To the design office,

We rent long-range FPV camera quadcopters to film crews and flying schools. Renters crash them, then repair them in a field with 1.3 and 2 mm hex keys and a small cross screwdriver. We need a bare frame kit for 5-inch (127 mm) propellers, 1,000 a year, at no more than €75 each. Aim for 135 g with screws; 175 g is the limit. One damaged corner must be replaceable with the other three left in place.

We fit our own parts:
- motors 25 mm across, 8 N thrust each, four M2 screws on a 12 mm circle, 4.5 mm clear for the shaft's end
- flight boards, 20 x 20 mm, M3
- video transmitter, 25.5 x 25.5 mm with M1.6 or 20 x 20 mm with M2
- camera 19 or 20 mm wide, M2 side holes 6 mm apart
- GPS module 22 x 22 x 6 mm, 10 g
- receiver 11 x 18 mm, 2.5 to 3.5 mm thick
- video antenna with a 3 to 3.5 mm stem
- four-cell battery up to 250 g, with a 20 mm strap; the frame needs an XT60 plug for it

The camera must tilt from level to 40 degrees up, and no propeller may show in a picture 100 degrees wide. With propellers, battery and antenna off, the frame goes into a case recess of 230 x 220 x 65 mm.

It lands on grit and wet grass. It must take these without lasting damage: a 50 N upward knock at any motor, 100 N from ahead at a front motor, 50 N up or sideways on the nose, 250 N from the battery in a crash, and 40 N as the battery is plugged in or pulled out.

As a maker of small airframes you will have printers, lathes, a laser, mills and routers, and suppliers for composites, castings, mouldings, sheet metal, rubber, finishing and catalogue hardware.

Regards,
Fleet manager

**Design reasoning**

**What crashes and the picture ask for**

Thrust is 8 N a motor; the 50 N knock is six times that, so crashes size the structure. I measure from the flight stack's centre, nose toward -y.

**1. Motors beside the camera, not ahead of it**

A square layout with a 225 mm diagonal puts the front motors 79.5 mm ahead of centre. Seen from a camera 58.5 mm ahead, their discs leave only about 49 degrees clear. I put the front motors at x = ±88, y = -37.7. The disc edges then lie 59 degrees off straight ahead, so about 117 degrees stay clear.

The rear motors sit 140 mm behind the front ones. Discs of 127 mm pass each other with 13 mm fore and aft and 49 mm across. Motors further out would lengthen the arms and fill the case. The price is a long rear arm, swept back 50 degrees.

**2. Four loose arms between two plates**

A one-piece frame has fewer screws, but one bent corner scraps it. Here each arm root lies between a 2 mm bottom plate and a 2 mm middle plate, held by one M3 stack screw and one M2 outer screw. Root holes are reamed to 2.03 and 3.03 mm. Two toes on each root butt on its neighbours with 0.05 mm play, which limits swing.

Both screws engage flanged press nuts, flush in the middle plate. Their flanges face away from the screw heads, so tightening pulls them in. Steel threads also outlast threads cut in 2 mm aluminium through repeated arm changes.

**3. Aluminium plate, at a cost in mass**

Carbon laminate is the lighter choice. Plates, arms and camera sides weigh about 110 g in 7075-T6; laminate would save about 50 g. I take 7075-T6, anodised, for three reasons: the plate stock is cheaper, which the €75 needs; knurled nuts press straight into it; and a bent arm shows on a flat table, where laminate can split inside unseen.

The price also decides that an arm has only through cuts. Turned over, one form serves left and right, so four arms need two forms.

**4. Arm section from the knock**

The shank is 9 x 4 mm.
- Rear arm, 50 N up, 97 mm outside the plates: 50 x 97 / (9 x 4²/6) = 202 MPa, against a yield of about 500. At 3 mm thick it would be 359 MPa, too little margin for rental.
- Inside the clamp the root levers over about 28 mm: 4,850 / 28 = 173 N, so the middle plate's edge takes about 223 N. The plate levers on the outer M2 screw, 18.9 mm from the stack screw, so the M2 takes about 223 x (1 + 5.1 / 18.9) = 283 N, or 137 MPa. Tightening to 0.2 N m adds about 240 MPa, so the order must name class 8.8, which yields at 640. The plate's lobe, less the nut seat, sees 223 x 5.1 / (6.7 x 2²/6) = 255 MPa.
- Front arm, 100 N from ahead: 97 N acts across it, 67.8 mm outside its outer screw: 97 x 67.8 / (4 x 9²/6) = 122 MPa. That screw takes about 100 x 78 / 16.1 = 485 N in double shear, 117 MPa.
- Full thrust lifts the rear motor 0.7 mm: 8 x 97³ / (3 x 71,000 x 48).

**5. Two bays under the battery**

The flight boards get a bay 19 mm high over the middle plate. Behind it the middle plate ends, and the transmitter has 25 mm. Bought M2 standoffs, 3.5 mm across, carry a 1.5 mm top plate.

Its longest span is 52.5 mm. If all 250 N came at one point over the pockets 4 mm from mid-span, the section there would see about 490 MPa (3,200 N mm over 6.5 mm³), just under yield. A battery lying flat spreads the load: 250 x 52.5 / 8 / 6.5 = 252 MPa. An EPDM pad stops it sliding, and the strap goes round the 25 mm waist over the transmitter.

**6. A camera cage that fits two widths**

Two 2 mm side plates stand in slots in the middle and top plates; a turned bar ties their noses. Their inner faces are 22.8 mm apart, each with a 2 mm foam shim. A 19 mm camera squeezes each shim by 0.1 mm, a 20 mm one by 0.6. The upper screw is the pivot and the lower one runs in a 45 degree arc. Rigid spacers would need a set for each width.

**7. Aerials at the ends**

Aluminium shades radio. The receiver's antenna runs through an eye in a nose skid, only 6.4 mm below the middle plate, so its range is to be tested. The video antenna leans back from the tail.

The GPS tray hangs behind the tail. A fixed shelf there would take the full knock of a tail landing, so the tray turns on a 33 mm spacer between two cheeks. Its bosses are squeezed by 0.3 mm each, and that friction holds the angle. Tray and module need about 0.013 x 9.81 x 0.011 = 0.0014 N m; I estimate 0.05 N m of friction, to be tested.

**8. Soft pieces that grip by stretching**

Guards, skids, receiver holder, plug housing, antenna holder, cheeks and tray are TPU: 12 pieces a kit, 12,000 a year. Printing needs no tools, but it takes machine hours for every piece, and its bores vary where I want about 0.1 mm of grip a side. I mould them, with 1 degree of draft on most of the tall outer walls.

Motor and skid screws have a step under the head. It passes the TPU and seats on metal, so no plastic lies in a structural clamp.

**9. A plug that comes out with its leads on**

The XT60 enters its housing from below and is held by two ears. Its solder cups stand free underneath. Left bare, they could short a live battery through a hex key or the frame, so the kit brings a heat-shrink sleeve for each. It is 12 mm long and shrinks from 6 to 3 mm, for a cup 4.2 mm across; it goes on the lead before soldering and is then shrunk over cup and lead. Pull-out presses the housing against the top plate; pushing in is resisted only by the ear screws and by the housing's stretched eyes on the tail standoffs.

**Cables**

- Battery leads run forward from the cups through the transmitter bay.
- The antenna lead uses a 4 mm channel, open below.
- The GPS lead leaves through the 12 mm gap between the tray's lugs.
- Motor wires lie along the arms.

**Making**

- Plates, arms and side plates: milled from 7075-T6 sheet. Lightening pockets are cut from one face; the middle plate is turned over for its nut seats. Square tab corners are relieved with a 1.2 mm drill.
- Cage bar and pivot spacer: turned, tapped M2 at both ends.
- Pad: die-cut EPDM. Shims: cut from self-adhesive foam.
- Bought: standoffs, nuts, screws, XT60 plug and heat-shrink sleeves.

**Assembly**

1. Press nine nuts into the middle plate; add receiver holder, short standoffs and skids.
2. Turn it over. Lay on one rear arm and the bottom plate, and drive that arm's two screws.
3. Slide in each further arm until its toes butt, and add its screws. Tighten all eight last.
4. Fit the front pair of long standoffs, the transmitter screws and the camera cage.
5. Fit the GPS mount, then the tail standoffs through its eyes.
6. Push on the plug housing with its antenna holder, then fit top plate and pad.
7. Stretch on the guards and add the motor screws.

To change an arm, move its motor and guard, take off the top plate so that fingers reach the boards' nuts, take the nut off that stack screw, back out the arm's two screws, ease the other six half a turn and slide the arm out. Refitted screws need fresh threadlocker, which isn't in the kit yet and must be added.

**Check against the brief**

- €75: not costed. Plate stock, reversible arms and bought standoffs serve it; moulds for ten TPU forms weigh against it.
- 135 g aim: missed; I estimate 155 g. 175 g limit: met on that estimate, to be weighed. Carbon laminate would bring the kit to about 105 g: shall I work out its strength and price, or does 155 g serve you?
- Case: met. About 204 x 196 mm over the guards and nose; 57 mm high with the tray hanging down, its worst position; the recess is 230 x 220 x 65 mm.
- Clear picture: met, 117 degrees for the 100 asked. Tilt: met, 0 to 45 degrees for 0 to 40.
- Single-corner repair: met. Field tools: met for every screw of the frame, though threadlocker makes them stiff; missed for plain nuts on your flight boards, which need a 5.5 mm spanner. So the kit brings four knurled M3 nuts of nylon, which fingers can turn; whether they clear the parts on your boards and stay tight in flight is to be tested.
- Your parts: seats provided for all; grip on camera, receiver, antenna and GPS to be tested.
- 50 N and 100 N at the motors: met by calculation. At a rear motor the middle plate's lobe starts to bend above about 98 N, and the arm above about 124 N.
- 250 N battery load: met by calculation for a battery that lies flat; to be tested if it lands on one point, where almost no margin is left. If the plate bends, the pockets beside mid-span must go.
- 50 N on the nose: to be tested; the tabs are the doubt, and must be longer, with their slots, if they bend.
- 40 N at the plug: to be tested; pushing in is the weak direction. Should the housing slide, the tail standoffs need a stop under it.
- Grit and wet grass: the plates are anodised, and all screws and press nuts are zinc-plated, as plain steel can rust; wear to be tested. As drawn, 45 degrees down, the tray is the lowest point, about 9 mm below the skids, and relies on turning away. Whether it does is to be tested; otherwise it must be set higher before take-off.

The model that follows has no laminate, and leaves out the sleeves and the knurled nuts, which lie loose in the kit. The costing, the weighing, every test named above and your answer on the laminate come before its release.

design.py (build123d, millimetres) builds the pieces and their assembly, and ends with product, the parts list, where each made piece names the folder of its shop programs. Its other words: bodies: what moves as one, the first standing still; joins: how the copies of a body hold; joints: a tree, each at 0 in the pose drawn; holds_by: the pair that keeps a setting, or hand, or load; lifted: off the floor for this move; stops: copies that meet at the end of a range; order: each copy with the way it comes from, and how far; show: about six seconds of the product at work; hosted: borne by the machine named in part_of; part_of: the larger machine; carries: the load of its use; yearly: how many are made in a year; spec: the ratings, loads, sizes and flows of such a product; tools: tool points with their payload. Part 1 of 2:

FILE: design.py
"""5-inch long-range FPV quadcopter frame kit, deadcat layout. The nose points to -y; the stack's centre is x = y = 0."""
import math

from build123d import *


PLATE = "aluminium 7075-T6"
SOFT, DRAFT = "TPU", 1
SPACER_ALLOY, RUBBER, SPONGE = "aluminium 7075-T6", "rubber EPDM", "foam"

# Layers, and their heights over the bottom plate's underside
BOTTOM_T, ARM_T, MIDDLE_T, TOP_T, SIDE_T, PAD_T = 2, 4, 2, 1.5, 2, 2
STACK_BAY = 19
ARM_Z = BOTTOM_T
MIDDLE_Z = ARM_Z + ARM_T
BAY_Z = MIDDLE_Z + MIDDLE_T
TOP_Z = BAY_Z + STACK_BAY
PAD_Z = TOP_Z + TOP_T
VTX_BAY = TOP_Z - BOTTOM_T
LOW_POCKET, TOP_POCKET, POCKET_R = 1.2, 0.7, 1.6  # lightening pockets: under the two lower plates, in the top plate's face

# Holes
M16_HOLE, M2_HOLE, M2_FREE_HOLE, M3_HOLE = 1.7, 2.1, 2.2, 3.1
M2, M2_PITCH, M3, M3_PITCH = 2, 0.4, 3, 0.5
M2_SNUG_HOLE, M3_SNUG_HOLE = 2.03, 3.03  # reamed in the arms' roots
SOFT_HOLE, SOFT_PILOT, SOFT_PLAY, SOFT_GRIP, LEAD_IN = 2.2, 1.6, 0.1, 0.1, 0.3  # in TPU; play and grip are a side
RELIEF_D, RELIEF_IN = 1.2, 0.3  # drilled corners of tabs and slots

# Motor seats: four M2 on a 12 mm circle, 176 across and 140 along
MOTOR_X, MOTOR_FRONT_Y, MOTOR_BASE = 88, -37.7, 140
MOTOR_CIRCLE, MOTOR_SHAFT_HOLE = 12, 4.6
FRONT_ARM = (MOTOR_X, MOTOR_FRONT_Y, -15)  # motor centre, sweep
REAR_ARM = (MOTOR_X, MOTOR_FRONT_Y + MOTOR_BASE, 50)
SHANK_W, ARM_SCREW_X, ROOT_GAP = 9, 22.5, 11.4
# Each root has two closed holes, and two toes that butt on its neighbours round the centre opening
ROOT_PLAY, TOE_IN, TOE_OUT = 0.05, 7, 9

# Flight stack 20 x 20 M3; video transmitter 25.5 x 25.5 M1.6 or 20 x 20 M2
STACK, STACK_OPENING = 20, 9.5
VTX_WIDE, VTX_WIDE_Y, VTX_NARROW, VTX_NARROW_Y = 25.5, 47.3, 20, 46

# Standoffs (x, y), each mirrored across the centre line
STANDOFF_D, STANDOFF_THREAD, STANDOFF_DRILL, STANDOFF_CHAMFER, STANDOFF_MOUTH = 3.5, 5.5, 7.5, 0.2, 2.2
NOSE_POST, FRONT_POST, MID_POST, TAIL_POST = (16.5, -46.5), (12, -26.2), (12, 26.3), (11.5, 70)
CHEEK_SCREW = (13, 77.6)
HOLDER_SCREW = (0, -24)

# Flanged press nuts, flush in the middle plate, each with its flange on the side away from its screw's head: thread, hole, flange
ARM_NUT, STACK_NUT = (M2, 3.2, 4.2), (M3, 4.2, 5.5)
NUT_L, NUT_FLANGE_T, NUT_PLAY, KNURL_BITE, KNURL_TEETH = 1.9, 0.6, 0.1, 0.2, 16

# Camera cage, for cameras with M2 side holes: a 19 mm one squeezes each shim by 0.1, a 20 mm one by 0.6, and the screws enter them 2.1 and 2.6
CAMERA_W, SHIM_SQUEEZE, SHIM_HOLE = 19, 0.1, 1.8  # the shim grips the screws
SHIM_T = 2  # the next sheet over 1.5, so that it reaches both widths
CAGE_W = CAMERA_W + 2 * (SHIM_T - SHIM_SQUEEZE)
CAMERA_PIVOT, CAMERA_PITCH = (-58.5, 18.8), 6  # (y, z) of the upper screw; distance to the lower one
CAMERA_TILT, CAMERA_TILT_MAX = 28, 45
CAGE_BAR = (-72.1, 3.6)
NOSE_Y, TAB_L, TAB_PLAY, LOW_TAB_Y, HIGH_TAB_Y = -50.5, 5, 0.2, -43.5, -40.7

# Arm guard, from the motor's axis and the arm's underside
GUARD_WALL, GUARD_FLOOR, GUARD_KEEL, GUARD_RECESS = 1.2, 1.2, 4.6, 4.6
GUARD_BACK, GUARD_WALL_END, GUARD_WALL_RAMP, GUARD_KEEL_END = -12, -5, 3, -5.5
KEEL_ROOT, KEEL_TIP = ((-3, 0.4), 13, 8), ((-1.8, 0.4), 5.5, 1.6)  # ellipses: centre and half axes
RIDGE_ROOT, RIDGE_TIP, RIDGE_H = [(1, 8), (15.2, 8.2), (8.5, 0)], [(1, 1.6), (3.6, 1.6), (2.6, 0.2)], 4  # from the keel to the horn
KEEL_CORE, KEEL_CORE_DEPTH = ((0, 0), 6, 3.2), 2.6  # centre, length, width: it lies between the screws' recesses, cushions, and clears the motor's shaft

# Nose skid, from the nose standoff's axis and the middle plate's underside
SKID_T, SKID_LOOP_X, SKID_LOOP_W, SKID_FRONT, SKID_REAR, SKID_H = 2.4, -4.9, 3, -3.9, 4.2, 10.8
SKID_EYE, SKID_EYE_AF = (0, -6.4), 5

# Receiver holder, from its screw
HOLDER_FLOOR, HOLDER_WALL, HOLDER_W, HOLDER_H, HOLDER_SLOT_H = 1.6, 1.5, 18, 6.2, 3
HOLDER_NECK_W, HOLDER_BOSS_D, HOLDER_BOSS_H, HOLDER_FRONT, HOLDER_BEVEL_W = 6.4, 4.4, 2, -21, 7.8
HOLDER_WINDOW, HOLDER_BRIDGE, HOLDER_WALLS = (-17.1, -10.5), (-16.2, -11.9), (-19.5, -9.3)
HOLDER_RIB_W, HOLDER_RIB_GAP = 6, 2.2  # a rib under the bridge presses on an 11 x 18 receiver, 2.5 to 3.5 thick

# XT60 male panel plug: body 15.6 x 8 x 16, pins 3.5 at 7.2 pitch
XT60_W, XT60_D, XT60_H, XT60_CORNER, XT60_WALL, XT60_SOCKET = 15.6, 8, 16, 2.5, 0.7, 7.8
XT60_PITCH, XT60_PIN, XT60_CUP = 7.2, 3.5, 3.8
XT60_Y, XT60_SUNK = 82.7, 8.8
# Its solder cups stand free under the housing, where an iron reaches them
# It comes in from below and is screwed on by two ears, so it comes out again with its leads on
EAR_PITCH, EAR_W, EAR_T, EAR_Z, EAR_PILOT_L = 20, 5, 2, 1, 4.5

# Plug housing and antenna holder
EYE_D, EYE_BORE = 6.2, STANDOFF_D - 3 * SOFT_GRIP  # the eyes are stretched over the standoffs
HOUSING_H, HOUSING_FLANK_H, HOUSING_CORE_W, HOUSING_CORNER, HOUSING_CORNER_SWEEP = 10.4, 6.7, 16.6, (10, 19.4), 24
PLUG_WALL, COAX_WAY, HOUSING_SKIN = 4, 4, 1.4
TIE_GROOVE, TIE_NOTCH, TIE_DEPTH = (11.6, 10.2, 1.2), (4, 18, 2), 0.8  # x, where it starts, width
TIE_EYE, TIE_EYE_D = (10.6, -6.2), 2.2
ANTENNA_SEAT, ANTENNA_LEAN = (93.1, 20.6), 30  # (y, z) of the seat's middle; its lean from upright
ANTENNA_T, ANTENNA_SCREWS, ANTENNA_RISE = 2, 12.2, 38  # screws at the pitch of an SMA flange
ANTENNA_TUBE_D, ANTENNA_TUBE_L, ANTENNA_BORE, ANTENNA_PILOT_L = 6.2, 7, 3.6, 4.8
PIP_D, PIP_CLEAR, PIP_ROWS = 1, 2.8, (0.5, 5)  # two rows of three pips in the bore grip a stem of 3 to 3.5

# GPS tray, from its pivot, for a 22 x 22 module that is up to 6 thick at its edge; an 18 mm patch antenna may stand higher
GPS_W, GPS_T, GPS_PLAY = 22, 6, 0.2
GPS_PIVOT, GPS_DROOP, GPS_FOLD, GPS_RAISE = (91.2, 1.2), 45, -107, 82  # it folds under the tail, and rises to the antenna tube
TRAY_WALL, TRAY_FLOOR_Z, TRAY_GAP, TRAY_BOSS_D = 1.2, 2.7, 12, 5.6
TRAY_W = GPS_W + 2 * (GPS_PLAY + TRAY_WALL)
TRAY_FRONT, TRAY_END, TRAY_KEEL, TRAY_TOP, TRAY_RIM = -3, 22.4, (17, -4), 8.3, 6.3
TRAY_SLOT_Y, KEEL_SLOPE = 4, 15
LIP_ROOT_W, LIP_TIP_W, LIP_PROUD, LIP_CATCH, LIP_T = 10, 6.6, 0.5, 0.8, 1.6
NIB_Y, NIB_D, NIB_GRIP, NIB_RAMP = 16, 1.6, 0.3, 1
CHEEK_PILOT_L = 5.8
CHEEK_SPAN, CHEEK_T, CHEEK_H = 25.4, 3.8, 7
# The spacer runs through both cheeks and the screws seat on its ends. That sets the squeeze on each of the tray's bosses
SPACER_L, BOSS_SQUEEZE, PIVOT_BORE = CHEEK_SPAN + 2 * CHEEK_T, 0.3, STANDOFF_D - 2 * SOFT_GRIP

# M2 button head, and the flanged one at the pivot
BUTTON_D, BUTTON_H, BUTTON_KEY = 3.5, 1.3, 1.3
FLANGE_D, FLANGE_T, PIVOT_SCREW_L = 4.8, 0.4, 4
# Motor and skid screws have a step under the head, which passes the TPU and seats on the plate
STEP_D, STEP_HEAD_D, STEP_THREAD, MOTOR_STEP, SKID_STEP = 2.8, 3.8, 6, 1, 2
STEP_HOLE = STEP_D - SOFT_GRIP

# The tray's keel is the lowest point
DECK = (TRAY_KEEL[0] * math.sin(math.radians(GPS_DROOP)) - TRAY_KEEL[1] * math.cos(math.radians(GPS_DROOP))) - GPS_PIVOT[1]


def flipped(corners):
    """The same corners on the other side of the centre line."""
    return [(-x, *rest) for x, *rest in reversed(corners)]


def whole(half):
    return half + flipped(half)


def pairs(*points):
    return [(side * x, y) for x, y in points for side in (1, -1)]


def square(pitch, y=0):
    return pairs((pitch / 2, y - pitch / 2), (pitch / 2, y + pitch / 2))


def polar(centre, radius, angle):
    return centre[0] + radius * math.cos(math.radians(angle)), centre[1] + radius * math.sin(math.radians(angle))


def from_motor(arm, corners):
    """Corners of the frame's plan as the arm has them: from the motor's centre, x outward along the shank."""
    return [(*polar(polar((0, 0), x - arm[0], -arm[2]), y - arm[1], 90 - arm[2]), *rest) for x, y, *rest in corners]


def on_arm(arm, x, aside=0):
    """The point at x on a line that runs beside the arm's centre line."""
    sweep = math.radians(arm[2])
    return x, arm[1] + (x - arm[0]) * math.tan(sweep) + aside / math.cos(sweep)


def toes(way):
    """A root's inner end in the quadrant ahead of the stack's centre (way -1) or behind it, from the waist to the centre line."""
    face = ROOT_PLAY / 2
    corners = [(TOE_OUT, face, 0.5), (TOE_IN, face, 0.5), (TOE_IN, TOE_IN, 2.5), (face, TOE_IN, 0.5), (face, TOE_OUT, 0.5)]
    return [(x, way * y, r) for x, y, r in corners]


# Outlines are corners (x, y, radius)
MOTOR_PAD = [(-11.3, -SHANK_W / 2, 4), (-6, -7.7, 2), (7, -7.7, 2), (9.6, -4.3, 2), (10.6, 2.3, 2.5), (15.5, 6.8, 1.5),
             (15.3, 8.8, 1.5), (11, 10.7, 3), (-5.5, 8.2, 2), (-11.3, SHANK_W / 2, 4)]  # the crash horn lies at +y
MOTOR_HOLES = [polar((0, 0), MOTOR_CIRCLE / 2, 45 + 90 * k) for k in range(4)]
ARM_SCREWS = [on_arm(FRONT_ARM, ARM_SCREW_X), on_arm(REAR_ARM, ARM_SCREW_X)]
WAIST_X, WAIST_Y = 15.3, 5.6
FRONT_SHOULDER, REAR_SHOULDER = (23.5, -26.6, 1.5), (27.4, 20.2, 1.5)
LOBES = [FRONT_SHOULDER, (29, -22.5, 1), (*on_arm(FRONT_ARM, 26, SHANK_W / 2), 1.5), (*on_arm(FRONT_ARM, WAIST_X, SHANK_W / 2), 2),
         (WAIST_X, WAIST_Y, 3), REAR_SHOULDER, (27.5, 26.6, 1.5), (25.4, 28.6, 1.5), (19.9, 28.4, 1.5)]
NOSE = [(3.6, -46.2, 2), (8.5, NOSE_Y, 2), (17.7, NOSE_Y, 1.5), (19.3, -48.7, 1.5), (19.3, -40.2, 1.5), (15, -35.7, 2)]

FRONT_ROOT = [(*on_arm(FRONT_ARM, WAIST_X, SHANK_W / 2), 2), (14.4, -8, 2), (10.8, -5, 2), *toes(-1), (ROOT_GAP / 2, -11.2, 1.5),
              (ROOT_GAP / 2, -22.7, 0.5), FRONT_SHOULDER, (*on_arm(FRONT_ARM, 25.3, -SHANK_W / 2), 1.3)]
REAR_ROOT = [(*on_arm(REAR_ARM, ROOT_GAP / 2, SHANK_W / 2), 1.5), *reversed(toes(1)),
             (WAIST_X, WAIST_Y, 1), REAR_SHOULDER, (*on_arm(REAR_ARM, 27.5, -SHANK_W / 2), 2)]
FRONT_ARM_OUTLINE = from_motor(FRONT_ARM, FRONT_ROOT) + [(x, -y, r) for x, y, r in reversed(MOTOR_PAD)]
REAR_ARM_OUTLINE = from_motor(REAR_ARM, REAR_ROOT) + MOTOR_PAD
# A window lightens each root toward its inner end, where the bending moment has fallen off
FRONT_ARM_WINDOW = from_motor(FRONT_ARM, [(7.7, -14.2, 1.3), (12.5, -14.2, 1.3), (17.5, -22.8, 1.3), (7.7, -20.9, 1.3)])
REAR_ARM_WINDOW = from_motor(REAR_ARM, [(*on_arm(REAR_ARM, x, aside), 1.4) for x, aside in ((11.7, 1.3), (14.4, -2.3), (19.3, -2.3), (16.6, 1.3))])

BOTTOM_OUTLINE = whole([(3.5, -22.2, 25), *LOBES, (17.2, 25.3, 1.3), (WAIST_X, 26.8, 1.3), (WAIST_X, 35.5, 1.5), (13.7, 38, 2),
                        (13.7, 55, 2), (WAIST_X, 57.5, 2), (WAIST_X, 79, 1.5), (13.6, 80.6, 1.2), (10.3, 79.6, 1.5),
                        (9.8, 73.3, 2), (6, 69.8, 3)])
TAIL_POCKETS = [[(3, 37.6), (9, 39.8), (9, 51), (3, 53.8)], [(3, 58.4), (9, 60), (9, 64.2), (3, 66.2)]]

MIDDLE_OUTLINE = whole([*NOSE, (15, -24.7, 2), *LOBES, (7.5, 13.6, 3)])
NOSE_POCKET = [(2, -41.6), (7.4, -41.6), (7.4, -36), (5.9, -34.3), (5.9, -28.4), (2, -28.4)]

TOP_W = 25
TOP_OUTLINE = whole([*NOSE, (14.8, -23.3, 1.5), (TOP_W / 2, -20, 2), (TOP_W / 2, 17.5, 2), (15, 21, 1.5), (15, 31, 1.5),
                     (TOP_W / 2, 34.5, 2), (TOP_W / 2, 60, 2), (14.5, 63.5, 1.5), (14.5, 76.8, 1), (11.5, 80, 1),
                     (XT60_W / 2 + 0.7, 80, 0.5), (XT60_W / 2 + 0.2, XT60_Y - XT60_D / 2 - 0.5, 0.9)])
SLOT_X, SLOT_SLANT, SLOT_LEDGE = (3, 7.8), 1.7, 0.6
SLOTS = [(-19.2, -0.8, 1), (3.1, 21.1, -1), (29.6, 45, 1), (48.4, 63.9, -1)]  # from, to, and 1 where the inner side is the longer
PAD_W = 24.4
PAD_OUTLINE = whole([(4, -22.7, 20), (10.4, -21.7, 1), (PAD_W / 2, -19.6, 1), (PAD_W / 2, MID_POST[1] - 2.8, 0.3),
                     (9.8, MID_POST[1] - 1.4, 1.5), (9.8, MID_POST[1] + 1.4, 1.5), (PAD_W / 2, MID_POST[1] + 2.8, 0.3),
                     (PAD_W / 2, 64, 1), (9.4, 67.2, 1)])

# Side plate and shim, in (y, z)
SIDE_STEP_Y, SIDE_REAR_Y = NOSE_Y - TAB_PLAY, -36.5
SIDE_OUTLINE = [(-75.7, 0, 3.5), (-54.4, 0, 1), (SIDE_STEP_Y, 4, 1), (SIDE_STEP_Y, BAY_Z, 0),
                (LOW_TAB_Y - TAB_L / 2, BAY_Z, 0), (LOW_TAB_Y - TAB_L / 2, MIDDLE_Z, 0.3), (LOW_TAB_Y + TAB_L / 2, MIDDLE_Z, 0.3),
                (LOW_TAB_Y + TAB_L / 2, BAY_Z, 0), (SIDE_REAR_Y, BAY_Z, 0.3), (SIDE_REAR_Y, TOP_Z, 0.3),
                (HIGH_TAB_Y + TAB_L / 2, TOP_Z, 0), (HIGH_TAB_Y + TAB_L / 2, PAD_Z, 0.3), (HIGH_TAB_Y - TAB_L / 2, PAD_Z, 0.3),
                (HIGH_TAB_Y - TAB_L / 2, TOP_Z, 0), (SIDE_STEP_Y, TOP_Z, 0), (SIDE_STEP_Y, PAD_Z, 0.3), (-64.6, PAD_Z, 2.5),
                (-69.8, 20.5, 5), (-69.8, 10, 3), (-75.7, 5.4, 3.5)]
SIDE_WINDOWS = [[(-53.1, 13.8, 1), (-47.5, 13.8, 1), (-43.8, 15.5, 1), (-43.8, 22.8, 1), (-53.1, 22.8, 1)],
                [(-70.2, 4.8, 0.85), (-55.3, 4.8, 0.85), (-55.3, 7.4, 0.85), (-61.7, 7.2, 9), (-65.7, 10.1, 0.85)]]
SHIM_OUTLINE = [(-66.6, 10.8, 2), (-61.7, 7.3, 9), (-55.6, 7.3, 3), (-52.8, 12.5, 4), (-52.8, 21.4, 2), (-57.9, 24.6, 3), (-66.6, 17.2, 4)]

# TPU pieces: plans in (x, y), side views in (y, z)
SKID_PLAN = [(SKID_LOOP_X, SKID_FRONT, 0), (1.2, SKID_FRONT, 1.5), (2.9, -2.2, 1.5), (2.9, 2.4, 1), (1.4, SKID_REAR, 1), (SKID_LOOP_X, SKID_REAR, 0)]
SKID_SIDE = [(SKID_FRONT, 0, 0), (SKID_FRONT, -8.6, 1.5), (-2, -SKID_H, 1.5), (2.4, -SKID_H, 1.5), (SKID_REAR, -8.4, 1.5), (SKID_REAR, 0, 0)]
HOLDER_WING = CAGE_W / 2 + SOFT_GRIP
HOLDER_PLAN = whole([(HOLDER_WING, HOLDER_FRONT, 0.5), (HOLDER_WING, -15.8, 0.5), (HOLDER_W / 2, -14.3, 0.5), (HOLDER_W / 2, -6, 1),
                     (HOLDER_NECK_W / 2, -3.8, 1), (HOLDER_NECK_W / 2, HOLDER_NECK_W / 2, 3)])
HOLDER_SIDE = [(HOLDER_WALLS[0], HOLDER_FLOOR, 0), (HOLDER_WALLS[1] + 1, HOLDER_FLOOR, 0), (HOLDER_WALLS[1], HOLDER_H, 0.5), (HOLDER_WALLS[0], HOLDER_H, 0.5)]
HOLDER_UNDER = HOLDER_FLOOR + HOLDER_SLOT_H
HOLDER_RIB = [(HOLDER_BRIDGE[0], HOLDER_UNDER, 0), (sum(HOLDER_BRIDGE) / 2 - 0.5, HOLDER_FLOOR + HOLDER_RIB_GAP, 1),
              (sum(HOLDER_BRIDGE) / 2 + 0.5, HOLDER_FLOOR + HOLDER_RIB_GAP, 1), (HOLDER_BRIDGE[1], HOLDER_UNDER, 0)]
PLUG_Y = XT60_Y - TAIL_POST[1]
PLUG_FRONT, PLUG_BACK = PLUG_Y - XT60_D / 2 - SOFT_PLAY, PLUG_Y + XT60_D / 2 + SOFT_PLAY
HOUSING_FRONT, EAR_SEAT = PLUG_FRONT - PLUG_WALL, EAR_Z + EAR_T - XT60_SUNK
HOUSING_IN, HOUSING_OUT = TAIL_POST[0] - EYE_D / 2, TAIL_POST[0] + EYE_D / 2
HOUSING_PLAN = whole([(HOUSING_IN, HOUSING_FRONT, 1), (HOUSING_IN, -EYE_D / 2, 3), (HOUSING_OUT, -EYE_D / 2, 3), (HOUSING_OUT, 20.3, 0.5),
                      (10, 23.4, 0.5), (8, 26, 0)])
HOUSING_UNDERCUT = [(4.6, -HOUSING_H), (8, -HOUSING_FLANK_H), (27, -HOUSING_FLANK_H), (27, -HOUSING_H)]
FLANK_CORE = [(x, y, 0.6) for x, y in ((HOUSING_IN + HOUSING_SKIN, EYE_D / 2), (HOUSING_OUT - HOUSING_SKIN, EYE_D / 2),
                                       (HOUSING_OUT - HOUSING_SKIN, PLUG_FRONT - 1), (HOUSING_IN + HOUSING_SKIN, PLUG_FRONT - 1))]
ANTENNA_PLAN = whole([(4, -5.8, 2), (8.2, -3.6, 2), (9.7, 0, 3), (9.7, 6.2, 1.5)])
CHEEK_IN, CHEEK_Y, CHEEK_Z = CHEEK_SPAN / 2 - TAIL_POST[0], GPS_PIVOT[0] - TAIL_POST[1], GPS_PIVOT[1] - BOTTOM_T
CHEEK_OUT, CHEEK_PILOT = CHEEK_IN + CHEEK_T, (CHEEK_SCREW[0] - TAIL_POST[0], CHEEK_SCREW[1] - TAIL_POST[1])
CHEEK_PLAN = [(-EYE_D / 2, -EYE_D / 2, 3), (EYE_D / 2, -EYE_D / 2, 3), (3.5, 6, 1), (CHEEK_OUT, 8.5, 1), (CHEEK_OUT, 30, 0), (CHEEK_IN, 30, 0),
              (CHEEK_IN, 10.3, 0.5), (-1.6, 10.3, 1), (-1.6, 4.4, 2), (-EYE_D / 2, 1.6, 2)]
CHEEK_SIDE = [(-EYE_D, 0, 0), (CHEEK_Y - 4.8, 0, 1), (CHEEK_Y, CHEEK_Z - 4, 1), (CHEEK_Y + 3.4, CHEEK_Z - 4, 0.8), (CHEEK_Y + 4.6, CHEEK_Z - 1.8, 1),
              (CHEEK_Y + 2.3, 4.5, 2), (CHEEK_Y - 0.2, CHEEK_H, 1), (-EYE_D, CHEEK_H, 0)]
TRAY_ROOM, TRAY_INNER_END = TRAY_W / 2 - TRAY_WALL, TRAY_END - TRAY_WALL
TRAY_CHIN = TRAY_KEEL[1] + TRAY_END - TRAY_KEEL[0]
TRAY_SIDE = [(TRAY_FRONT, -1.6, 1), (-0.8, TRAY_KEEL[1], 1), (*TRAY_KEEL, 0), (TRAY_END, TRAY_CHIN, 0.5),
             (TRAY_END, TRAY_RIM, 0.5), (14, TRAY_RIM, 0.5), (11.5, 4.1, 1), (7, 4.1, 1), (2.5, TRAY_TOP, 1), (TRAY_FRONT, TRAY_TOP, 0.5)]
TRAY_PLAN = whole([(TRAY_W / 2, 2 * TRAY_FRONT, 0), (TRAY_W / 2, TRAY_END - 1.5, 1), (TRAY_W / 2 - 2, TRAY_END + 0.5, 0)])
TRAY_POCKET = whole([(TRAY_ROOM, TRAY_FRONT + TRAY_WALL, 0), (TRAY_ROOM, TRAY_INNER_END - 0.7, 0.3), (TRAY_ROOM - 0.7, TRAY_INNER_END, 0.3)])
TRAY_CHANNEL = whole([(TRAY_GAP / 2 - 0.6, 0, 0), (TRAY_GAP / 2 - 0.6, 7.5, 2), (8.8, 18, 2), (8.8, TRAY_END + 1, 0)])
# The lip: a tab on the end wall, with a square catch over the module's edge and a ramp on top
GPS_END = TRAY_FRONT + TRAY_WALL + GPS_W
LIP_FACE, LIP_TIP, LIP_BACK, LIP_UNDER = GPS_END + 2 * GPS_PLAY, GPS_END - LIP_CATCH, TRAY_END + LIP_PROUD, TRAY_FLOOR_Z + GPS_T + GPS_PLAY
LIP_SIDE = [(LIP_FACE, TRAY_CHIN, 0), (TRAY_END, TRAY_CHIN, 0), (LIP_BACK, TRAY_CHIN + LIP_PROUD, 0), (LIP_BACK, TRAY_RIM, 1),
            (TRAY_INNER_END, LIP_UNDER + LIP_T, 0.3), (GPS_END + 0.1, LIP_UNDER + LIP_T, 0.3), (LIP_TIP, LIP_UNDER + 0.3, 0), (LIP_TIP, LIP_UNDER, 0), (LIP_FACE, LIP_UNDER, 0)]
NIB_X = GPS_W / 2 - NIB_GRIP + NIB_D / 2


def pockets(*plans):
    """Each plan with round corners, on both sides."""
    half = [[(x, y, POCKET_R) for x, y in plan] for plan in plans]
    return half + [flipped(plan) for plan in half]


def slots(ledge=0):
    """The pad's eight windows, or the pockets under them, whose ends stand in by a ledge."""
    plans = []
    for start, end, way in SLOTS:
        inner, outer = (ledge, ledge + SLOT_SLANT)[::way]
        plans.append([(SLOT_X[0], start + inner), (SLOT_X[1], start + outer), (SLOT_X[1], end - outer), (SLOT_X[0], end - inner)])
    return pockets(*plans)


def tab_slots(y):
    x0, x1 = (CAGE_W - TAB_PLAY) / 2, (CAGE_W + TAB_PLAY) / 2 + SIDE_T
    y0, y1 = y - (TAB_L + TAB_PLAY) / 2, y + (TAB_L + TAB_PLAY) / 2
    slot = [(x0, y0, 0), (x1, y0, 0), (x1, y1, 0), (x0, y1, 0)]
    return [slot, flipped(slot)]


def reliefs(*outlines):
    """Where the drill clears each sharp inside corner."""
    places = []
    for corners in outlines:
        for before, (x, y, radius), after in zip(corners[-1:] + corners, corners, corners[1:] + corners):
            if not radius:
                inward = sum(((Vector(*p[:2]) - Vector(x, y)).normalized() for p in (before, after)), Vector())
                places.append((x + RELIEF_IN * inward.X, y + RELIEF_IN * inward.Y))
    return places


def profile(corners, plane=Plane.XY):
    """A sketch of corners with their radii."""
    rounded = [corner for corner in corners if len(corner) > 2 and corner[2]]
    with BuildSketch(mode=Mode.PRIVATE) as sketch:
        with BuildLine():
            Polyline(*[corner[:2] for corner in corners], close=True)
        make_face()
        for radius in sorted({r for *_, r in rounded}):
            places = [(x, y) for x, y, r in rounded if r == radius]
            fillet([v for v in sketch.vertices() if any(math.dist((v.X, v.Y), place) < 0.01 for place in places)], radius)
    return plane * sketch.sketch


def profiles(plans, z=0):
    return [profile(plan, Plane.XY.offset(z)).face() for plan in plans]


def upward(corners, height, z=0, mode=Mode.ADD):
    """Extrudes a plan (x, y) from z."""
    return extrude(profile(corners, Plane.XY.offset(z)), height, dir=(0, 0, 1), mode=mode)


def drafted(plan, height, z=0, angle=DRAFT, mode=Mode.ADD):
    """Extrudes a plan from z, downward if height is negative, narrowing by the angle."""
    face = plan.face().moved(Pos(0, 0, z))
    return extrude(face if face.normal_at().Z * height > 0 else -face, abs(height), taper=angle, mode=mode)


def across(corners, x0, x1, mode=Mode.ADD):
    """Extrudes a side view (y, z) from x0 to x1."""
    return extrude(profile(corners, Plane.YZ.offset(x0)), x1 - x0, dir=(1, 0, 0), mode=mode)


def band(half_width, ends):
    """A plain rectangle about the centre line."""
    return whole([(half_width, y) for y in ends])


def drill(holes):
    """Through holes, as {diameter: places}."""
    for diameter, places in holes.items():
        with Locations(*places):
            Hole(diameter / 2)


def eye(bore, length):
    """A bore down from z = 0 of each place, with a lead-in at both mouths."""
    for place in (Location(), Pos(0, 0, -length) * Rot(180, 0, 0)):
        with Locations(place):
            CounterSinkHole(bore / 2, bore / 2 + LEAD_IN, length / 2 + 1, counter_sink_angle=90)


def tilt_slot(width):
    """The arc in which the camera's lower screw swings."""
    with BuildSketch(mode=Mode.PRIVATE) as sketch:
        with BuildLine(mode=Mode.PRIVATE):
            arc = CenterArc(CAMERA_PIVOT, CAMERA_PITCH, 270 - CAMERA_TILT_MAX, CAMERA_TILT_MAX)
        SlotArc(arc, width)
    return sketch.sketch


def root_holes(arm):
    """The outer screw's hole and the stack screw's."""
    return {M2_SNUG_HOLE: from_motor(arm, [on_arm(arm, ARM_SCREW_X)]), M3_SNUG_HOLE: from_motor(arm, [(STACK / 2, math.copysign(STACK / 2, arm[1]))])}


PAD_HOLES = {M2_HOLE: MOTOR_HOLES, MOTOR_SHAFT_HOLE: [(0, 0)]}
BOTTOM_POCKETS = pockets(*TAIL_POCKETS)
BOTTOM_HOLES = {M16_HOLE: square(VTX_WIDE, VTX_WIDE_Y), M3_HOLE: square(STACK),
                M2_HOLE: pairs(*ARM_SCREWS, MID_POST, TAIL_POST, CHEEK_SCREW) + square(VTX_NARROW, VTX_NARROW_Y)}
MIDDLE_POCKETS, MIDDLE_SLOTS = pockets(NOSE_POCKET), tab_slots(LOW_TAB_Y)
MIDDLE_HOLES = {RELIEF_D: reliefs(*MIDDLE_SLOTS), M2_HOLE: pairs(NOSE_POST, FRONT_POST)}
NUT_SEATS = {ARM_NUT: pairs(*ARM_SCREWS), STACK_NUT: square(STACK)}
TOP_POCKETS, TOP_SLOTS = slots(SLOT_LEDGE), tab_slots(HIGH_TAB_Y)
TOP_HOLES = {RELIEF_D: reliefs(*TOP_SLOTS), M2_HOLE: pairs(NOSE_POST, FRONT_POST, MID_POST, TAIL_POST)}
SIDE_HOLES = {RELIEF_D: reliefs(SIDE_OUTLINE), M2_FREE_HOLE: [CAMERA_PIVOT, CAGE_BAR]}


def make_front_arm():
    """One piece serves both sides, turned over."""
    with BuildPart() as arm:
        upward(FRONT_ARM_OUTLINE, ARM_T)
        upward(FRONT_ARM_WINDOW, ARM_T, mode=Mode.SUBTRACT)
        drill(PAD_HOLES | root_holes(FRONT_ARM))
    return arm.part


def make_rear_arm():
    with BuildPart() as arm:
        upward(REAR_ARM_OUTLINE, ARM_T)
        upward(REAR_ARM_WINDOW, ARM_T, mode=Mode.SUBTRACT)
        drill(PAD_HOLES | root_holes(REAR_ARM))
    return arm.part


def make_bottom_plate():
    with BuildPart() as plate:
        upward(BOTTOM_OUTLINE, BOTTOM_T)
        extrude(profiles(BOTTOM_POCKETS), LOW_POCKET, dir=(0, 0, 1), mode=Mode.SUBTRACT)
        drill(BOTTOM_HOLES)
    return plate.part


def make_middle_plate():
    with BuildPart() as plate:
        upward(MIDDLE_OUTLINE, MIDDLE_T)
        extrude(profiles(MIDDLE_POCKETS), LOW_POCKET, dir=(0, 0, 1), mode=Mode.SUBTRACT)
        extrude(profiles(MIDDLE_SLOTS), MIDDLE_T, dir=(0, 0, 1), mode=Mode.SUBTRACT)
        drill(MIDDLE_HOLES)
        Hole(STACK_OPENING / 2)
        with Locations(Location((*HOLDER_SCREW, 0), (180, 0, 0))):
            CounterBoreHole(ARM_NUT[1] / 2, (ARM_NUT[2] + NUT_PLAY) / 2, NUT_FLANGE_T)
        for (_, body, flange), places in NUT_SEATS.items():
            with Locations(*[(x, y, MIDDLE_T) for x, y in places]):
                CounterBoreHole(body / 2, (flange + NUT_PLAY) / 2, NUT_FLANGE_T)
    return plate.part


def make_top_plate():
    with BuildPart() as plate:
        upward(TOP_OUTLINE, TOP_T)
        extrude(profiles(TOP_POCKETS, TOP_T), TOP_POCKET, dir=(0, 0, -1), mode=Mode.SUBTRACT)
        extrude(profiles(TOP_SLOTS), TOP_T, dir=(0, 0, 1), mode=Mode.SUBTRACT)
        drill(TOP_HOLES)
    return plate.part


def make_side_plate():
    with BuildPart() as plate:
        upward(SIDE_OUTLINE, SIDE_T)
        extrude(profiles(SIDE_WINDOWS), SIDE_T, dir=(0, 0, 1), mode=Mode.SUBTRACT)
        extrude(tilt_slot(M2_FREE_HOLE), SIDE_T, dir=(0, 0, 1), mode=Mode.SUBTRACT)
        drill(SIDE_HOLES)
    return plate.part


def camera_shim(hand):
    """Firm EPDM sponge, self-adhesive on its face z = 0: it damps the camera and gives its screws their friction."""
    with BuildPart() as shim:
        upward(SHIM_OUTLINE, SHIM_T)
        extrude(tilt_slot(SHIM_HOLE), SHIM_T, dir=(0, 0, 1), mode=Mode.SUBTRACT)
        drill({SHIM_HOLE: [CAMERA_PIVOT]})
        if hand < 0:
            mirror(about=Plane.YZ, mode=Mode.REPLACE)
    return shim.part


def make_left_camera_shim():
    return camera_shim(-1)


def make_right_camera_shim():
    return camera_shim(1)


def make_battery_pad():
    with BuildPart() as pad:
        upward(PAD_OUTLINE, PAD_T)
        extrude(profiles(slots()), PAD_T, dir=(0, 0, 1), mode=Mode.SUBTRACT)
    return pad.part


def standoff(length):
    """A round bar, tapped M2 at both ends."""
    with BuildPart() as bar:
        Cylinder(STANDOFF_D / 2, length, align=(Align.CENTER, Align.CENTER, Align.MIN))
        chamfer(bar.edges().filter_by(GeomType.CIRCLE), STANDOFF_CHAMFER)
        core = (M2 - M2_PITCH) / 2
        point = core / math.tan(math.radians(59))
        for end, way in ((0, 1), (length, -1)):
            bore = [(0, 0), (STANDOFF_MOUTH / 2, 0), (M2 / 2, (STANDOFF_MOUTH - M2) / 2), (M2 / 2, STANDOFF_THREAD), (core, STANDOFF_THREAD),
                    (core, STANDOFF_DRILL), (0, STANDOFF_DRILL + point)]
            revolve(profile([(r, end + way * z) for r, z in bore], Plane.XZ), Axis.Z, mode=Mode.SUBTRACT)
    return bar.part


def make_short_standoff():
    return standoff(STACK_BAY)


def make_long_standoff():
    return standoff(VTX_BAY)


def make_pivot_spacer():
    return standoff(SPACER_L)


def make_cage_bar():
    return standoff(CAGE_W)


def arm_guard(hand):
    """A shoe that is stretched over the motor pad, with a keel to land on. The arm's underside is z = 0."""
    with BuildPart() as guard:
        pad = profile([(-20, -SHANK_W / 2, 0), *MOTOR_PAD, (-20, SHANK_W / 2, 0)])
        with BuildSketch(mode=Mode.PRIVATE) as outside:
            add(pad)
            offset(amount=GUARD_WALL - SOFT_GRIP)
        with BuildSketch(mode=Mode.PRIVATE) as pocket:
            add(pad)
            offset(amount=-SOFT_GRIP)
        for depth, (centre, long, wide) in ((GUARD_FLOOR, KEEL_ROOT), (GUARD_KEEL, KEEL_TIP)):
            with BuildSketch(Plane.XY.offset(-depth)), Locations(centre):
                Ellipse(long, wide)
        loft()
        loft(profiles([RIDGE_ROOT], -GUARD_FLOOR) + profiles([RIDGE_TIP], -RIDGE_H))
        extrude(outside.sketch, GUARD_KEEL, dir=(0, 0, -1), mode=Mode.INTERSECT)
        drafted(outside.sketch, GUARD_FLOOR + ARM_T, -GUARD_FLOOR)
        extrude(pocket.sketch, ARM_T, dir=(0, 0, 1), mode=Mode.SUBTRACT)
        with BuildSketch(), Locations(KEEL_CORE[0]):
            SlotOverall(*KEEL_CORE[1:])
        extrude(amount=-KEEL_CORE_DEPTH, mode=Mode.SUBTRACT)
        # Wall and keel ramp off toward the shank
        ramp = [(2 * GUARD_BACK, ARM_T), (GUARD_WALL_END, ARM_T), (GUARD_WALL_END - GUARD_WALL_RAMP, 0), (GUARD_BACK, 0),
                (GUARD_BACK, -GUARD_FLOOR), (GUARD_KEEL_END, -GUARD_KEEL), (2 * GUARD_BACK, -GUARD_KEEL)]
        extrude(profile(ramp, Plane.XZ), 15, both=True, mode=Mode.SUBTRACT)
        with Locations(Plane.XY.offset(-GUARD_KEEL).reverse()), Locations(*MOTOR_HOLES):
            CounterBoreHole(STEP_HOLE / 2, GUARD_RECESS / 2, GUARD_KEEL - GUARD_FLOOR)
        if hand < 0:
            mirror(about=Plane.XZ, mode=Mode.REPLACE)
    return guard.part


def make_guard_a():
    return arm_guard(1)


def make_guard_b():
    return arm_guard(-1)


def nose_skid(hand):
    """A bumper under the middle plate's ear; its eye carries the receiver's T antenna."""
    with BuildPart() as skid:
        loop = SKID_LOOP_X, SKID_LOOP_X + SKID_LOOP_W
        upward(SKID_PLAN, SKID_T, -SKID_T)
        across(SKID_SIDE, *loop)
        across([(*polar(SKID_EYE, SKID_EYE_AF / math.sqrt(3), 60 * k), 1) for k in range(6)], *loop, Mode.SUBTRACT)
        Hole(STEP_HOLE / 2)
        if hand < 0:
            mirror(about=Plane.YZ, mode=Mode.REPLACE)
    return skid.part


def make_left_skid():
    return nose_skid(1)


def make_right_skid():
    return nose_skid(-1)


def make_receiver_holder():
    """The receiver is pushed in up to the screw's head, and the bridge springs onto it. The floor's wings are wedged between the side plates."""
    outer, inner = HOLDER_W / 2, HOLDER_W / 2 - HOLDER_WALL
    bevel = [(HOLDER_FRONT, 0.6), (HOLDER_WALLS[0], HOLDER_FLOOR), (HOLDER_FRONT, HOLDER_FLOOR)]
    with BuildPart() as holder:
        upward(HOLDER_PLAN, HOLDER_FLOOR)
        Cylinder(HOLDER_BOSS_D / 2, HOLDER_BOSS_H, align=(Align.CENTER, Align.CENTER, Align.MIN))
        upward(band(inner, HOLDER_WINDOW), HOLDER_FLOOR, mode=Mode.SUBTRACT)
        across(bevel, -HOLDER_BEVEL_W / 2, HOLDER_BEVEL_W / 2, Mode.SUBTRACT)
        across(HOLDER_SIDE, inner, outer)
        across(HOLDER_SIDE, -outer, -inner)
        upward(band(inner, HOLDER_BRIDGE), HOLDER_H - HOLDER_UNDER, HOLDER_UNDER)
        across(HOLDER_RIB, -HOLDER_RIB_W / 2, HOLDER_RIB_W / 2)
        Hole(SOFT_HOLE / 2)
    return holder.part


def xt60_outline(play=0):
    """XT60 section; the cut corners mark the minus pole."""
    x, y, cut = XT60_W / 2 + play, XT60_D / 2 + play, XT60_CORNER + 0.6 * play
    return [(x, -y, 0.3), (x, y, 0.3), (cut - x, y, 1), (-x, y - cut, 1), (-x, cut - y, 1), (cut - x, -y, 1)]


ANTENNA_PLANE = Plane((0, *ANTENNA_SEAT), x_dir=(-1, 0, 0), z_dir=(0, *polar((0, 0), 1, ANTENNA_LEAN)))
ANTENNA_AXIS = Location((0, 0, ANTENNA_T), (ANTENNA_LEAN - ANTENNA_RISE, 0, 0))
HOUSING_SEAT = Pos(0, -TAIL_POST[1], -TOP_Z) * ANTENNA_PLANE.location


def make_plug_housing():
    """Grips the tail standoffs, under the top plate. Its origin lies between them, on its top face."""
    hanging = (Align.CENTER, Align.MIN, Align.MAX)
    with BuildPart() as housing:
        drafted(profile(HOUSING_PLAN), HOUSING_H, -HOUSING_H)
        # The flanks are cut away below, and slope with the antenna's seat behind
        across(HOUSING_UNDERCUT, HOUSING_CORE_W / 2, HOUSING_OUT, Mode.SUBTRACT)
        across(HOUSING_UNDERCUT, -HOUSING_OUT, -HOUSING_CORE_W / 2, Mode.SUBTRACT)
        upward(band(HOUSING_IN, (0, PLUG_BACK)), HOUSING_H + EAR_SEAT, -HOUSING_H, Mode.SUBTRACT)  # the leads pass under the front wall
        split(bisect_by=Plane(HOUSING_SEAT), keep=Keep.BOTTOM)
        for side in (1, -1):
            normal = (side * math.tan(math.radians(HOUSING_CORNER_SWEEP)), *polar((0, 0), 1, ANTENNA_LEAN))
            split(bisect_by=Plane((side * HOUSING_CORNER[0], HOUSING_CORNER[1], 0), z_dir=normal), keep=Keep.BOTTOM)
        # The flanks are cored out under the top plate
        extrude(profiles([FLANK_CORE, flipped(FLANK_CORE)]), HOUSING_FLANK_H - HOUSING_SKIN, dir=(0, 0, -1), mode=Mode.SUBTRACT)
        # The antenna's lead runs in a channel that is open below
        with BuildSketch(Plane(HOUSING_SEAT)), Locations((0, -HOUSING_H / 2)):
            SlotCenterToCenter(HOUSING_H, COAX_WAY, rotation=90)
        extrude(amount=-HOUSING_H, mode=Mode.SUBTRACT)
        with Locations(HOUSING_SEAT), Locations(*pairs((ANTENNA_SCREWS / 2, 0))):
            Hole(SOFT_PILOT / 2, ANTENNA_PILOT_L)
        # The plug's window with a lead-in below, and the seats and pilots of its ears
        mouth = [profile(xt60_outline(SOFT_PLAY + more), Plane((0, PLUG_Y, EAR_SEAT + LEAD_IN - more))) for more in (0, LEAD_IN)]
        loft(mouth, mode=Mode.SUBTRACT)
        extrude(mouth[0], HOUSING_H, dir=(0, 0, 1), mode=Mode.SUBTRACT)
        with BuildSketch(Plane((0, PLUG_Y, EAR_SEAT))):
            SlotCenterToCenter(EAR_PITCH, EAR_W + 2 * SOFT_PLAY)
        extrude(amount=-HOUSING_H, mode=Mode.SUBTRACT)
        with Locations(*[Location((x, y, EAR_SEAT), (180, 0, 0)) for x, y in pairs((EAR_PITCH / 2, PLUG_Y))]):
            Hole(SOFT_PILOT / 2, EAR_PILOT_L)
        # Grooves and notches for cable ties
        for x, y, width in (TIE_GROOVE, TIE_NOTCH):
            with Locations(*pairs((x, y))):
                Box(width, HOUSING_H, TIE_DEPTH, align=hanging, mode=Mode.SUBTRACT)
        with Locations((HOUSING_OUT, *TIE_EYE), (-HOUSING_OUT, *TIE_EYE)):
            Cylinder(TIE_EYE_D / 2, 2 * TIE_EYE_D, rotation=(0, 90, 0), mode=Mode.SUBTRACT)
        with Locations(*pairs((TAIL_POST[0], 0))):
            eye(EYE_BORE, HOUSING_H)
    return housing.part


def make_antenna_holder():
    """A flange with a tube for the video antenna's stem; z = 0 is its seat."""
    with BuildPart() as holder:
        upward(ANTENNA_PLAN, ANTENNA_T)
        with BuildSketch(Plane(ANTENNA_AXIS).offset(-1)):
            Circle(ANTENNA_TUBE_D / 2)
            Rectangle(ANTENNA_TUBE_D / 2, ANTENNA_TUBE_D / 2, rotation=-135, align=Align.MIN)
        extrude(amount=ANTENNA_TUBE_L + 1, taper=DRAFT)
        split(bisect_by=Plane.XY, keep=Keep.TOP)
        with Locations(ANTENNA_AXIS):
            with Locations((0, 0, ANTENNA_TUBE_L)):
                CounterSinkHole(ANTENNA_BORE / 2, ANTENNA_BORE / 2 + LEAD_IN, counter_sink_angle=90)
            with Locations(*[(0, 0, z) for z in PIP_ROWS]), PolarLocations((PIP_CLEAR + PIP_D) / 2, 3, 90):
                Sphere(PIP_D / 2)
        drill({SOFT_HOLE: pairs((ANTENNA_SCREWS / 2, 0))})
    return holder.part


def gps_cheek(hand):
    """Stands on the bottom plate, its eye on a tail standoff, which is its origin."""
    with BuildPart() as cheek:
        drafted(profile(CHEEK_PLAN), -CHEEK_H)
        mirror(about=Plane.XY)
        across(CHEEK_SIDE, -EYE_D / 2, CHEEK_OUT, Mode.INTERSECT)
        with Locations((0, 0, CHEEK_H)):
            eye(EYE_BORE, CHEEK_H)
        with Locations(CHEEK_PILOT):
            Hole(SOFT_PILOT / 2, CHEEK_PILOT_L)
        with Locations(Location((CHEEK_OUT, CHEEK_Y, CHEEK_Z), (0, 90, 0))):
            eye(PIVOT_BORE, CHEEK_T)
        if hand < 0:
            mirror(about=Plane.YZ, mode=Mode.REPLACE)
    return cheek.part


def make_left_cheek():
    return gps_cheek(1)


def make_right_cheek():
    return gps_cheek(-1)

def make_gps_tray():
    """Swings about x. The module is pressed down onto its tape, end first: the lip springs over that end, and two nibs squeeze its sides."""
    half, bottom, boss = TRAY_W / 2, TRAY_KEEL[1], CHEEK_SPAN / 2 + BOSS_SQUEEZE
    height = TRAY_TOP - bottom
    with BuildPart() as tray:
        for way in (TRAY_TOP, bottom):
            drafted(profile(TRAY_PLAN), way)
        across(TRAY_SIDE, -half, half, Mode.INTERSECT)
        upward(TRAY_POCKET, height, TRAY_FLOOR_Z, Mode.SUBTRACT)
        # Gap for the lead between the lugs, and the channel between the two keels, whose flanks slope
        upward(whole([(TRAY_GAP / 2, TRAY_FRONT, 0), (TRAY_GAP / 2, TRAY_SLOT_Y, 0.8)]), height, bottom, Mode.SUBTRACT)
        drafted(profile(TRAY_CHANNEL), bottom, angle=-KEEL_SLOPE, mode=Mode.SUBTRACT)
        # Tapered lip, and upright nibs with a cone for a lead-in
        across(LIP_SIDE, -LIP_ROOT_W / 2, LIP_ROOT_W / 2)
        taper = [(LIP_ROOT_W / 2, LIP_FACE), (LIP_TIP_W / 2, LIP_TIP), (LIP_ROOT_W / 2, LIP_TIP)]
        extrude(profiles([taper, flipped(taper)], TRAY_RIM), height, dir=(0, 0, 1), mode=Mode.SUBTRACT)
        with Locations(*[(x, y, TRAY_RIM) for x, y in pairs((NIB_X, NIB_Y))]):
            Cylinder(NIB_D / 2, TRAY_RIM - TRAY_FLOOR_Z, align=(Align.CENTER, Align.CENTER, Align.MAX))
            Cone(NIB_D / 2, NIB_GRIP, NIB_RAMP, align=(Align.CENTER, Align.CENTER, Align.MIN))
        # Friction bosses, and the bore that grips the spacer
        for side in (1, -1):
            with BuildSketch(Plane.YZ.offset(side * TRAY_ROOM)):
                Circle(TRAY_BOSS_D / 2)
            extrude(amount=side * (boss - TRAY_ROOM))
        with Locations(Location((boss, 0, 0), (0, 90, 0))):
            eye(PIVOT_BORE, 2 * boss)
    return tray.part


def make_xt60_body():
    with BuildPart() as body:
        upward(xt60_outline(), XT60_H)
        upward(xt60_outline(-XT60_WALL), XT60_SOCKET, XT60_H - XT60_SOCKET, Mode.SUBTRACT)
        with BuildSketch(Plane.XY.offset(EAR_Z)):
            SlotCenterToCenter(EAR_PITCH, EAR_W)
        extrude(amount=EAR_T)
        drill({XT60_PIN: pairs((XT60_PITCH / 2, 0)), M2_FREE_HOLE: pairs((EAR_PITCH / 2, 0))})
    return body.part


def make_xt60_pin():
    """A slit contact with a solder cup below."""
    r, tip = XT60_PIN / 2, XT60_H - 0.3
    with BuildPart() as pin:
        revolve(profile([(0, -0.5, 0), (1.6, -0.5, 0), (1.6, -XT60_CUP, 0), (2.1, -XT60_CUP, 0), (2.1, 0, 0), (r, 0, 0), (r, tip, 1.2), (0, tip, 0)], Plane.XZ), Axis.Z)
        with Locations((0, 0, tip)):
            Box(0.5, XT60_PIN, 10, mode=Mode.SUBTRACT)
    return pin.part


def make_press_nut(size):
    """Flange and straight knurl; z = 0 is the flange's outer face."""
    thread, hole, flange = size
    root, crest = (hole - NUT_PLAY) / 2, (hole + KNURL_BITE) / 2
    knurl = [polar((0, 0), crest if k % 2 else root, 180 * k / KNURL_TEETH) for k in range(2 * KNURL_TEETH)]
    with BuildPart() as nut:
        Cylinder(flange / 2, NUT_FLANGE_T, align=(Align.CENTER, Align.CENTER, Align.MAX))
        upward(knurl, NUT_L - NUT_FLANGE_T, -NUT_L)
        Hole(thread / 2)
    return nut.part


def make_screw(length, d=M2, head=BUTTON_D, height=BUTTON_H, key=BUTTON_KEY, step=0, flange=0):
    """Button head with a hexagon socket, on a step of that length or a flange of that diameter; the shank points to -z."""
    rim, crown, lead = 0.15 * height, 0.8 * key, 0.12 * d
    with BuildPart() as screw:
        with BuildSketch(Plane.XZ):
            with BuildLine():
                Polyline((crown, height), (0, height), (0, -length), (d / 2 - lead, -length), (d / 2, lead - length), (d / 2, 0), (head / 2, 0), (head / 2, rim))
                RadiusArc((head / 2, rim), (crown, height), -0.4 * head)
            make_face()
        revolve(axis=Axis.Z)
        if step:
            Cylinder(STEP_D / 2, step, align=(Align.CENTER, Align.CENTER, Align.MAX))
        if flange:
            Cylinder(flange / 2, FLANGE_T, align=(Align.CENTER, Align.CENTER, Align.MIN))
        with BuildSketch(Plane.XY.offset(height)):
            RegularPolygon(key / 2, 6, major_radius=False)
        extrude(amount=-0.6 * height, mode=Mode.SUBTRACT)
    return screw.part


def make_pan_screw(length, d=1.6, head=3.2, height=1.3):
    """ISO 7045, cross recess."""
    with BuildPart() as screw:
        revolve(profile([(0, -length, 0), (d / 2, -length, 0), (d / 2, 0, 0), (head / 2, 0, 0), (head / 2, height, 0.7), (0, height, 0)], Plane.XZ), Axis.Z)
        with Locations((0, 0, height)):
            Box(1.6, 0.4, 1.4, mode=Mode.SUBTRACT)
            Box(0.4, 1.6, 1.4, mode=Mode.SUBTRACT)
    return screw.part


def at(x, y, z):
    """A place in the frame, z over the bottom plate's underside."""
    return Pos(x, y, DECK + z)


def from_below(x, y, z):
    return at(x, y, z) * Rot(180, 0, 0)


def from_side(x, y, z):
    """A screw whose head looks away from the centre line."""
    return at(x, y, z) * Rot(0, math.copysign(90, x), 0)


def on_edge(x):
    """A flat piece drawn in (y, z), standing from x toward +x."""
    return at(x, 0, 0) * Plane.YZ.location


def at_motor(arm, side):
    return at(side * arm[0], arm[1], ARM_Z) * Rot(0, 0, 90 + side * (arm[2] - 90))


TRAY_PLACE = at(0, *GPS_PIVOT) * Rot(-GPS_DROOP, 0, 0)

if __name__ == "__main__":
    front_arm, rear_arm, side_plate = make_front_arm(), make_rear_arm(), make_side_plate()
    short_standoff, long_standoff, guard_a, guard_b = make_short_standoff(), make_long_standoff(), make_guard_a(), make_guard_b()
    m2 = {length: make_screw(length) for length in (4, 6, 7, 8)}
    motor_screw, skid_screw = [make_screw(step + STEP_THREAD, head=STEP_HEAD_D, step=step) for step in (MOTOR_STEP, SKID_STEP)]
    pivot_screw = make_screw(PIVOT_SCREW_L, flange=FLANGE_D)
    stack_screw, vtx_screw, pin = make_screw(25, M3, 5.7, 1.65, 2), make_pan_screw(8), make_xt60_pin()
    arm_nut, stack_nut = make_press_nut(ARM_NUT), make_press_nut(STACK_NUT)
    turned_over = Pos(0, 0, ARM_T) * Rot(180, 0, 0)
    motors = [at_motor(arm, side) for arm in (FRONT_ARM, REAR_ARM) for side in (1, -1)]
    cage_x, cheek_x = CAGE_W / 2 + SIDE_T, SPACER_L / 2
    camera_screws = [CAMERA_PIVOT, polar(CAMERA_PIVOT, CAMERA_PITCH, 270 - CAMERA_TILT)]
    plug, antenna = at(0, XT60_Y, TOP_Z - XT60_SUNK), at(0, 0, 0) * ANTENNA_PLANE.location
    assembly = Compound(children=[
        at(0, 0, 0) * make_bottom_plate(),  # Bottom plate-1
        motors[0] * front_arm,  # Front arm-1
        motors[1] * turned_over * front_arm,  # Front arm-2
        motors[2] * rear_arm,  # Rear arm-1
        motors[3] * turned_over * rear_arm,  # Rear arm-2
        at(0, 0, MIDDLE_Z) * make_middle_plate(),  # Middle plate-1
        at(0, 0, TOP_Z) * make_top_plate(),  # Top plate-1
        at(0, 0, PAD_Z) * make_battery_pad(),  # Battery pad-1
        *[on_edge(x) * side_plate for x in (CAGE_W / 2, -cage_x)],  # Side plate
        on_edge(CAGE_W / 2) * Rot(0, 180, 0) * make_left_camera_shim(),  # Left camera shim-1
        on_edge(-CAGE_W / 2) * make_right_camera_shim(),  # Right camera shim-1
        at(-CAGE_W / 2, *CAGE_BAR) * Rot(0, 90, 0) * make_cage_bar(),  # Cage bar-1
        *[at(x, y, BAY_Z) * short_standoff for x, y in pairs(NOSE_POST, FRONT_POST)],  # Short standoff
        *[at(x, y, BOTTOM_T) * long_standoff for x, y in pairs(MID_POST, TAIL_POST)],  # Long standoff
        at(-cheek_x, *GPS_PIVOT) * Rot(0, 90, 0) * make_pivot_spacer(),  # Pivot spacer-1
        *[motors[k] * guard_a for k in (1, 2)],  # Guard A
        *[motors[k] * guard_b for k in (0, 3)],  # Guard B
        at(*NOSE_POST, MIDDLE_Z) * make_left_skid(),  # Left skid-1
        at(-NOSE_POST[0], NOSE_POST[1], MIDDLE_Z) * make_right_skid(),  # Right skid-1
        at(*HOLDER_SCREW, BAY_Z) * make_receiver_holder(),  # Receiver holder-1
        at(0, TAIL_POST[1], TOP_Z) * make_plug_housing(),  # Plug housing-1
        antenna * make_antenna_holder(),  # Antenna holder-1
        at(*TAIL_POST, BOTTOM_T) * make_left_cheek(),  # Left cheek-1
        at(-TAIL_POST[0], TAIL_POST[1], BOTTOM_T) * make_right_cheek(),  # Right cheek-1
        TRAY_PLACE * make_gps_tray(),  # GPS tray-1
        plug * make_xt60_body(),  # XT60 body-1
        *[plug * Pos(x, y) * pin for x, y in pairs((XT60_PITCH / 2, 0))],  # XT60 pin
        *[at(x, y, BAY_Z) * arm_nut for x, y in NUT_SEATS[ARM_NUT]],  # Arm nut
        *[at(x, y, BAY_Z) * stack_nut for x, y in NUT_SEATS[STACK_NUT]],  # Stack nut
        from_below(*HOLDER_SCREW, MIDDLE_Z) * arm_nut,  # Holder nut-1
        *[from_below(x, y, 0) * stack_screw for x, y in square(STACK)],  # Stack screw
        *[from_below(x, y, 0) * m2[8] for x, y in pairs(*ARM_SCREWS)],  # Arm screw
        *[from_below(x, y, MIDDLE_Z - SKID_STEP) * skid_screw for x, y in pairs(NOSE_POST)],  # Skid screw
        *[from_below(x, y, MIDDLE_Z) * m2[6] for x, y in pairs(FRONT_POST)],  # Standoff screw
        *[from_below(x, y, 0) * m2[6] for x, y in pairs(MID_POST, TAIL_POST)],  # Standoff screw
        *[at(x, y, PAD_Z) * m2[6] for x, y in TOP_HOLES[M2_HOLE]],  # Top screw
        *[from_side(x, *CAGE_BAR) * m2[6] for x in (cage_x, -cage_x)],  # Cage screw
        *[from_side(x, *place) * m2[6] for place in camera_screws for x in (cage_x, -cage_x)],  # Camera screw
        *[from_side(x, *GPS_PIVOT) * pivot_screw for x in (cheek_x, -cheek_x)],  # Pivot screw
        *[from_below(x, y, 0) * m2[7] for x, y in pairs(CHEEK_SCREW)],  # Cheek screw
        *[antenna * Pos(x, y, ANTENNA_T) * m2[6] for x, y in pairs((ANTENNA_SCREWS / 2, 0))],  # Antenna screw
        at(*HOLDER_SCREW, BAY_Z + HOLDER_BOSS_H) * m2[4],  # Holder screw-1
        *[plug * Pos(x, y, EAR_Z) * Rot(180, 0, 0) * m2[6] for x, y in pairs((EAR_PITCH / 2, 0))],  # Plug screw
        *[from_below(x, y, 0) * vtx_screw for x, y in square(VTX_WIDE, VTX_WIDE_Y)],  # Transmitter screw
        *[motor * Pos(x, y, -MOTOR_STEP) * Rot(180, 0, 0) * motor_screw for motor in motors for x, y in MOTOR_HOLES],  # Motor screw
    ])


def copies(name, first, last=None):
    """Names of the copies 1 to first, or first to last."""
    return [f"{name}-{k}" for k in (range(first, last + 1) if last else range(1, first + 1))]


def made(name, material, finish, **more):
    return {name: {"folder": name.lower().replace(" ", "_"), "material": material, "finish": finish, **more}}


def thread(male, d, pitch, z0, z1):
    return {"male": male, "d": d, "pitch": pitch, "from": [0, 0, z0], "to": [0, 0, z1]}


def tapped(length):
    return [thread(False, M2, M2_PITCH, 0, STANDOFF_THREAD), thread(False, M2, M2_PITCH, length, length - STANDOFF_THREAD)]


def button(length, forming=False, **more):
    """An M2 button head socket screw, to the pattern of ISO 7380."""
    return {"bought": f"{'thread-forming ' * forming}button head socket screw M2x{length}", "material": "steel", "finish": "zinc steel",
            "threads": [thread(True, M2, -M2_PITCH if forming else M2_PITCH, 0, -length)], **more}


def step_screw(step, **more):
    return {"bought": f"button head socket shoulder screw, shoulder {STEP_D} x {step}, thread M2 {STEP_THREAD} long", "material": "steel", "finish": "zinc steel",
            "threads": [thread(True, M2, M2_PITCH, -step, -step - STEP_THREAD)], **more}


def press_nut(size, pitch):
    return {"bought": f"flanged knurled press nut M{size[0]}x{NUT_L}", "material": "steel", "finish": "zinc steel",
            "threads": [thread(False, size[0], pitch, 0, -NUT_L)]}


def round_standoff(length):
    return {"bought": f"aluminium round standoff M2 x {length}, female-female, outside {STANDOFF_D}", "material": "aluminium 6061-T6", "finish": GUNMETAL,
            "threads": tapped(length)}


def step(names, way, travel=30):
    return {"put": names, "from": way, "travel": travel}


BLACK, GUNMETAL = "#333333 plastic", "#45484a anodised aluminium"
CARBON_GREY = "#4c4c4b anodised aluminium"
UP, DOWN, LEFT, RIGHT, AFT = [0, 0, 1], [0, 0, -1], [1, 0, 0], [-1, 0, 0], [0, 1, 0]
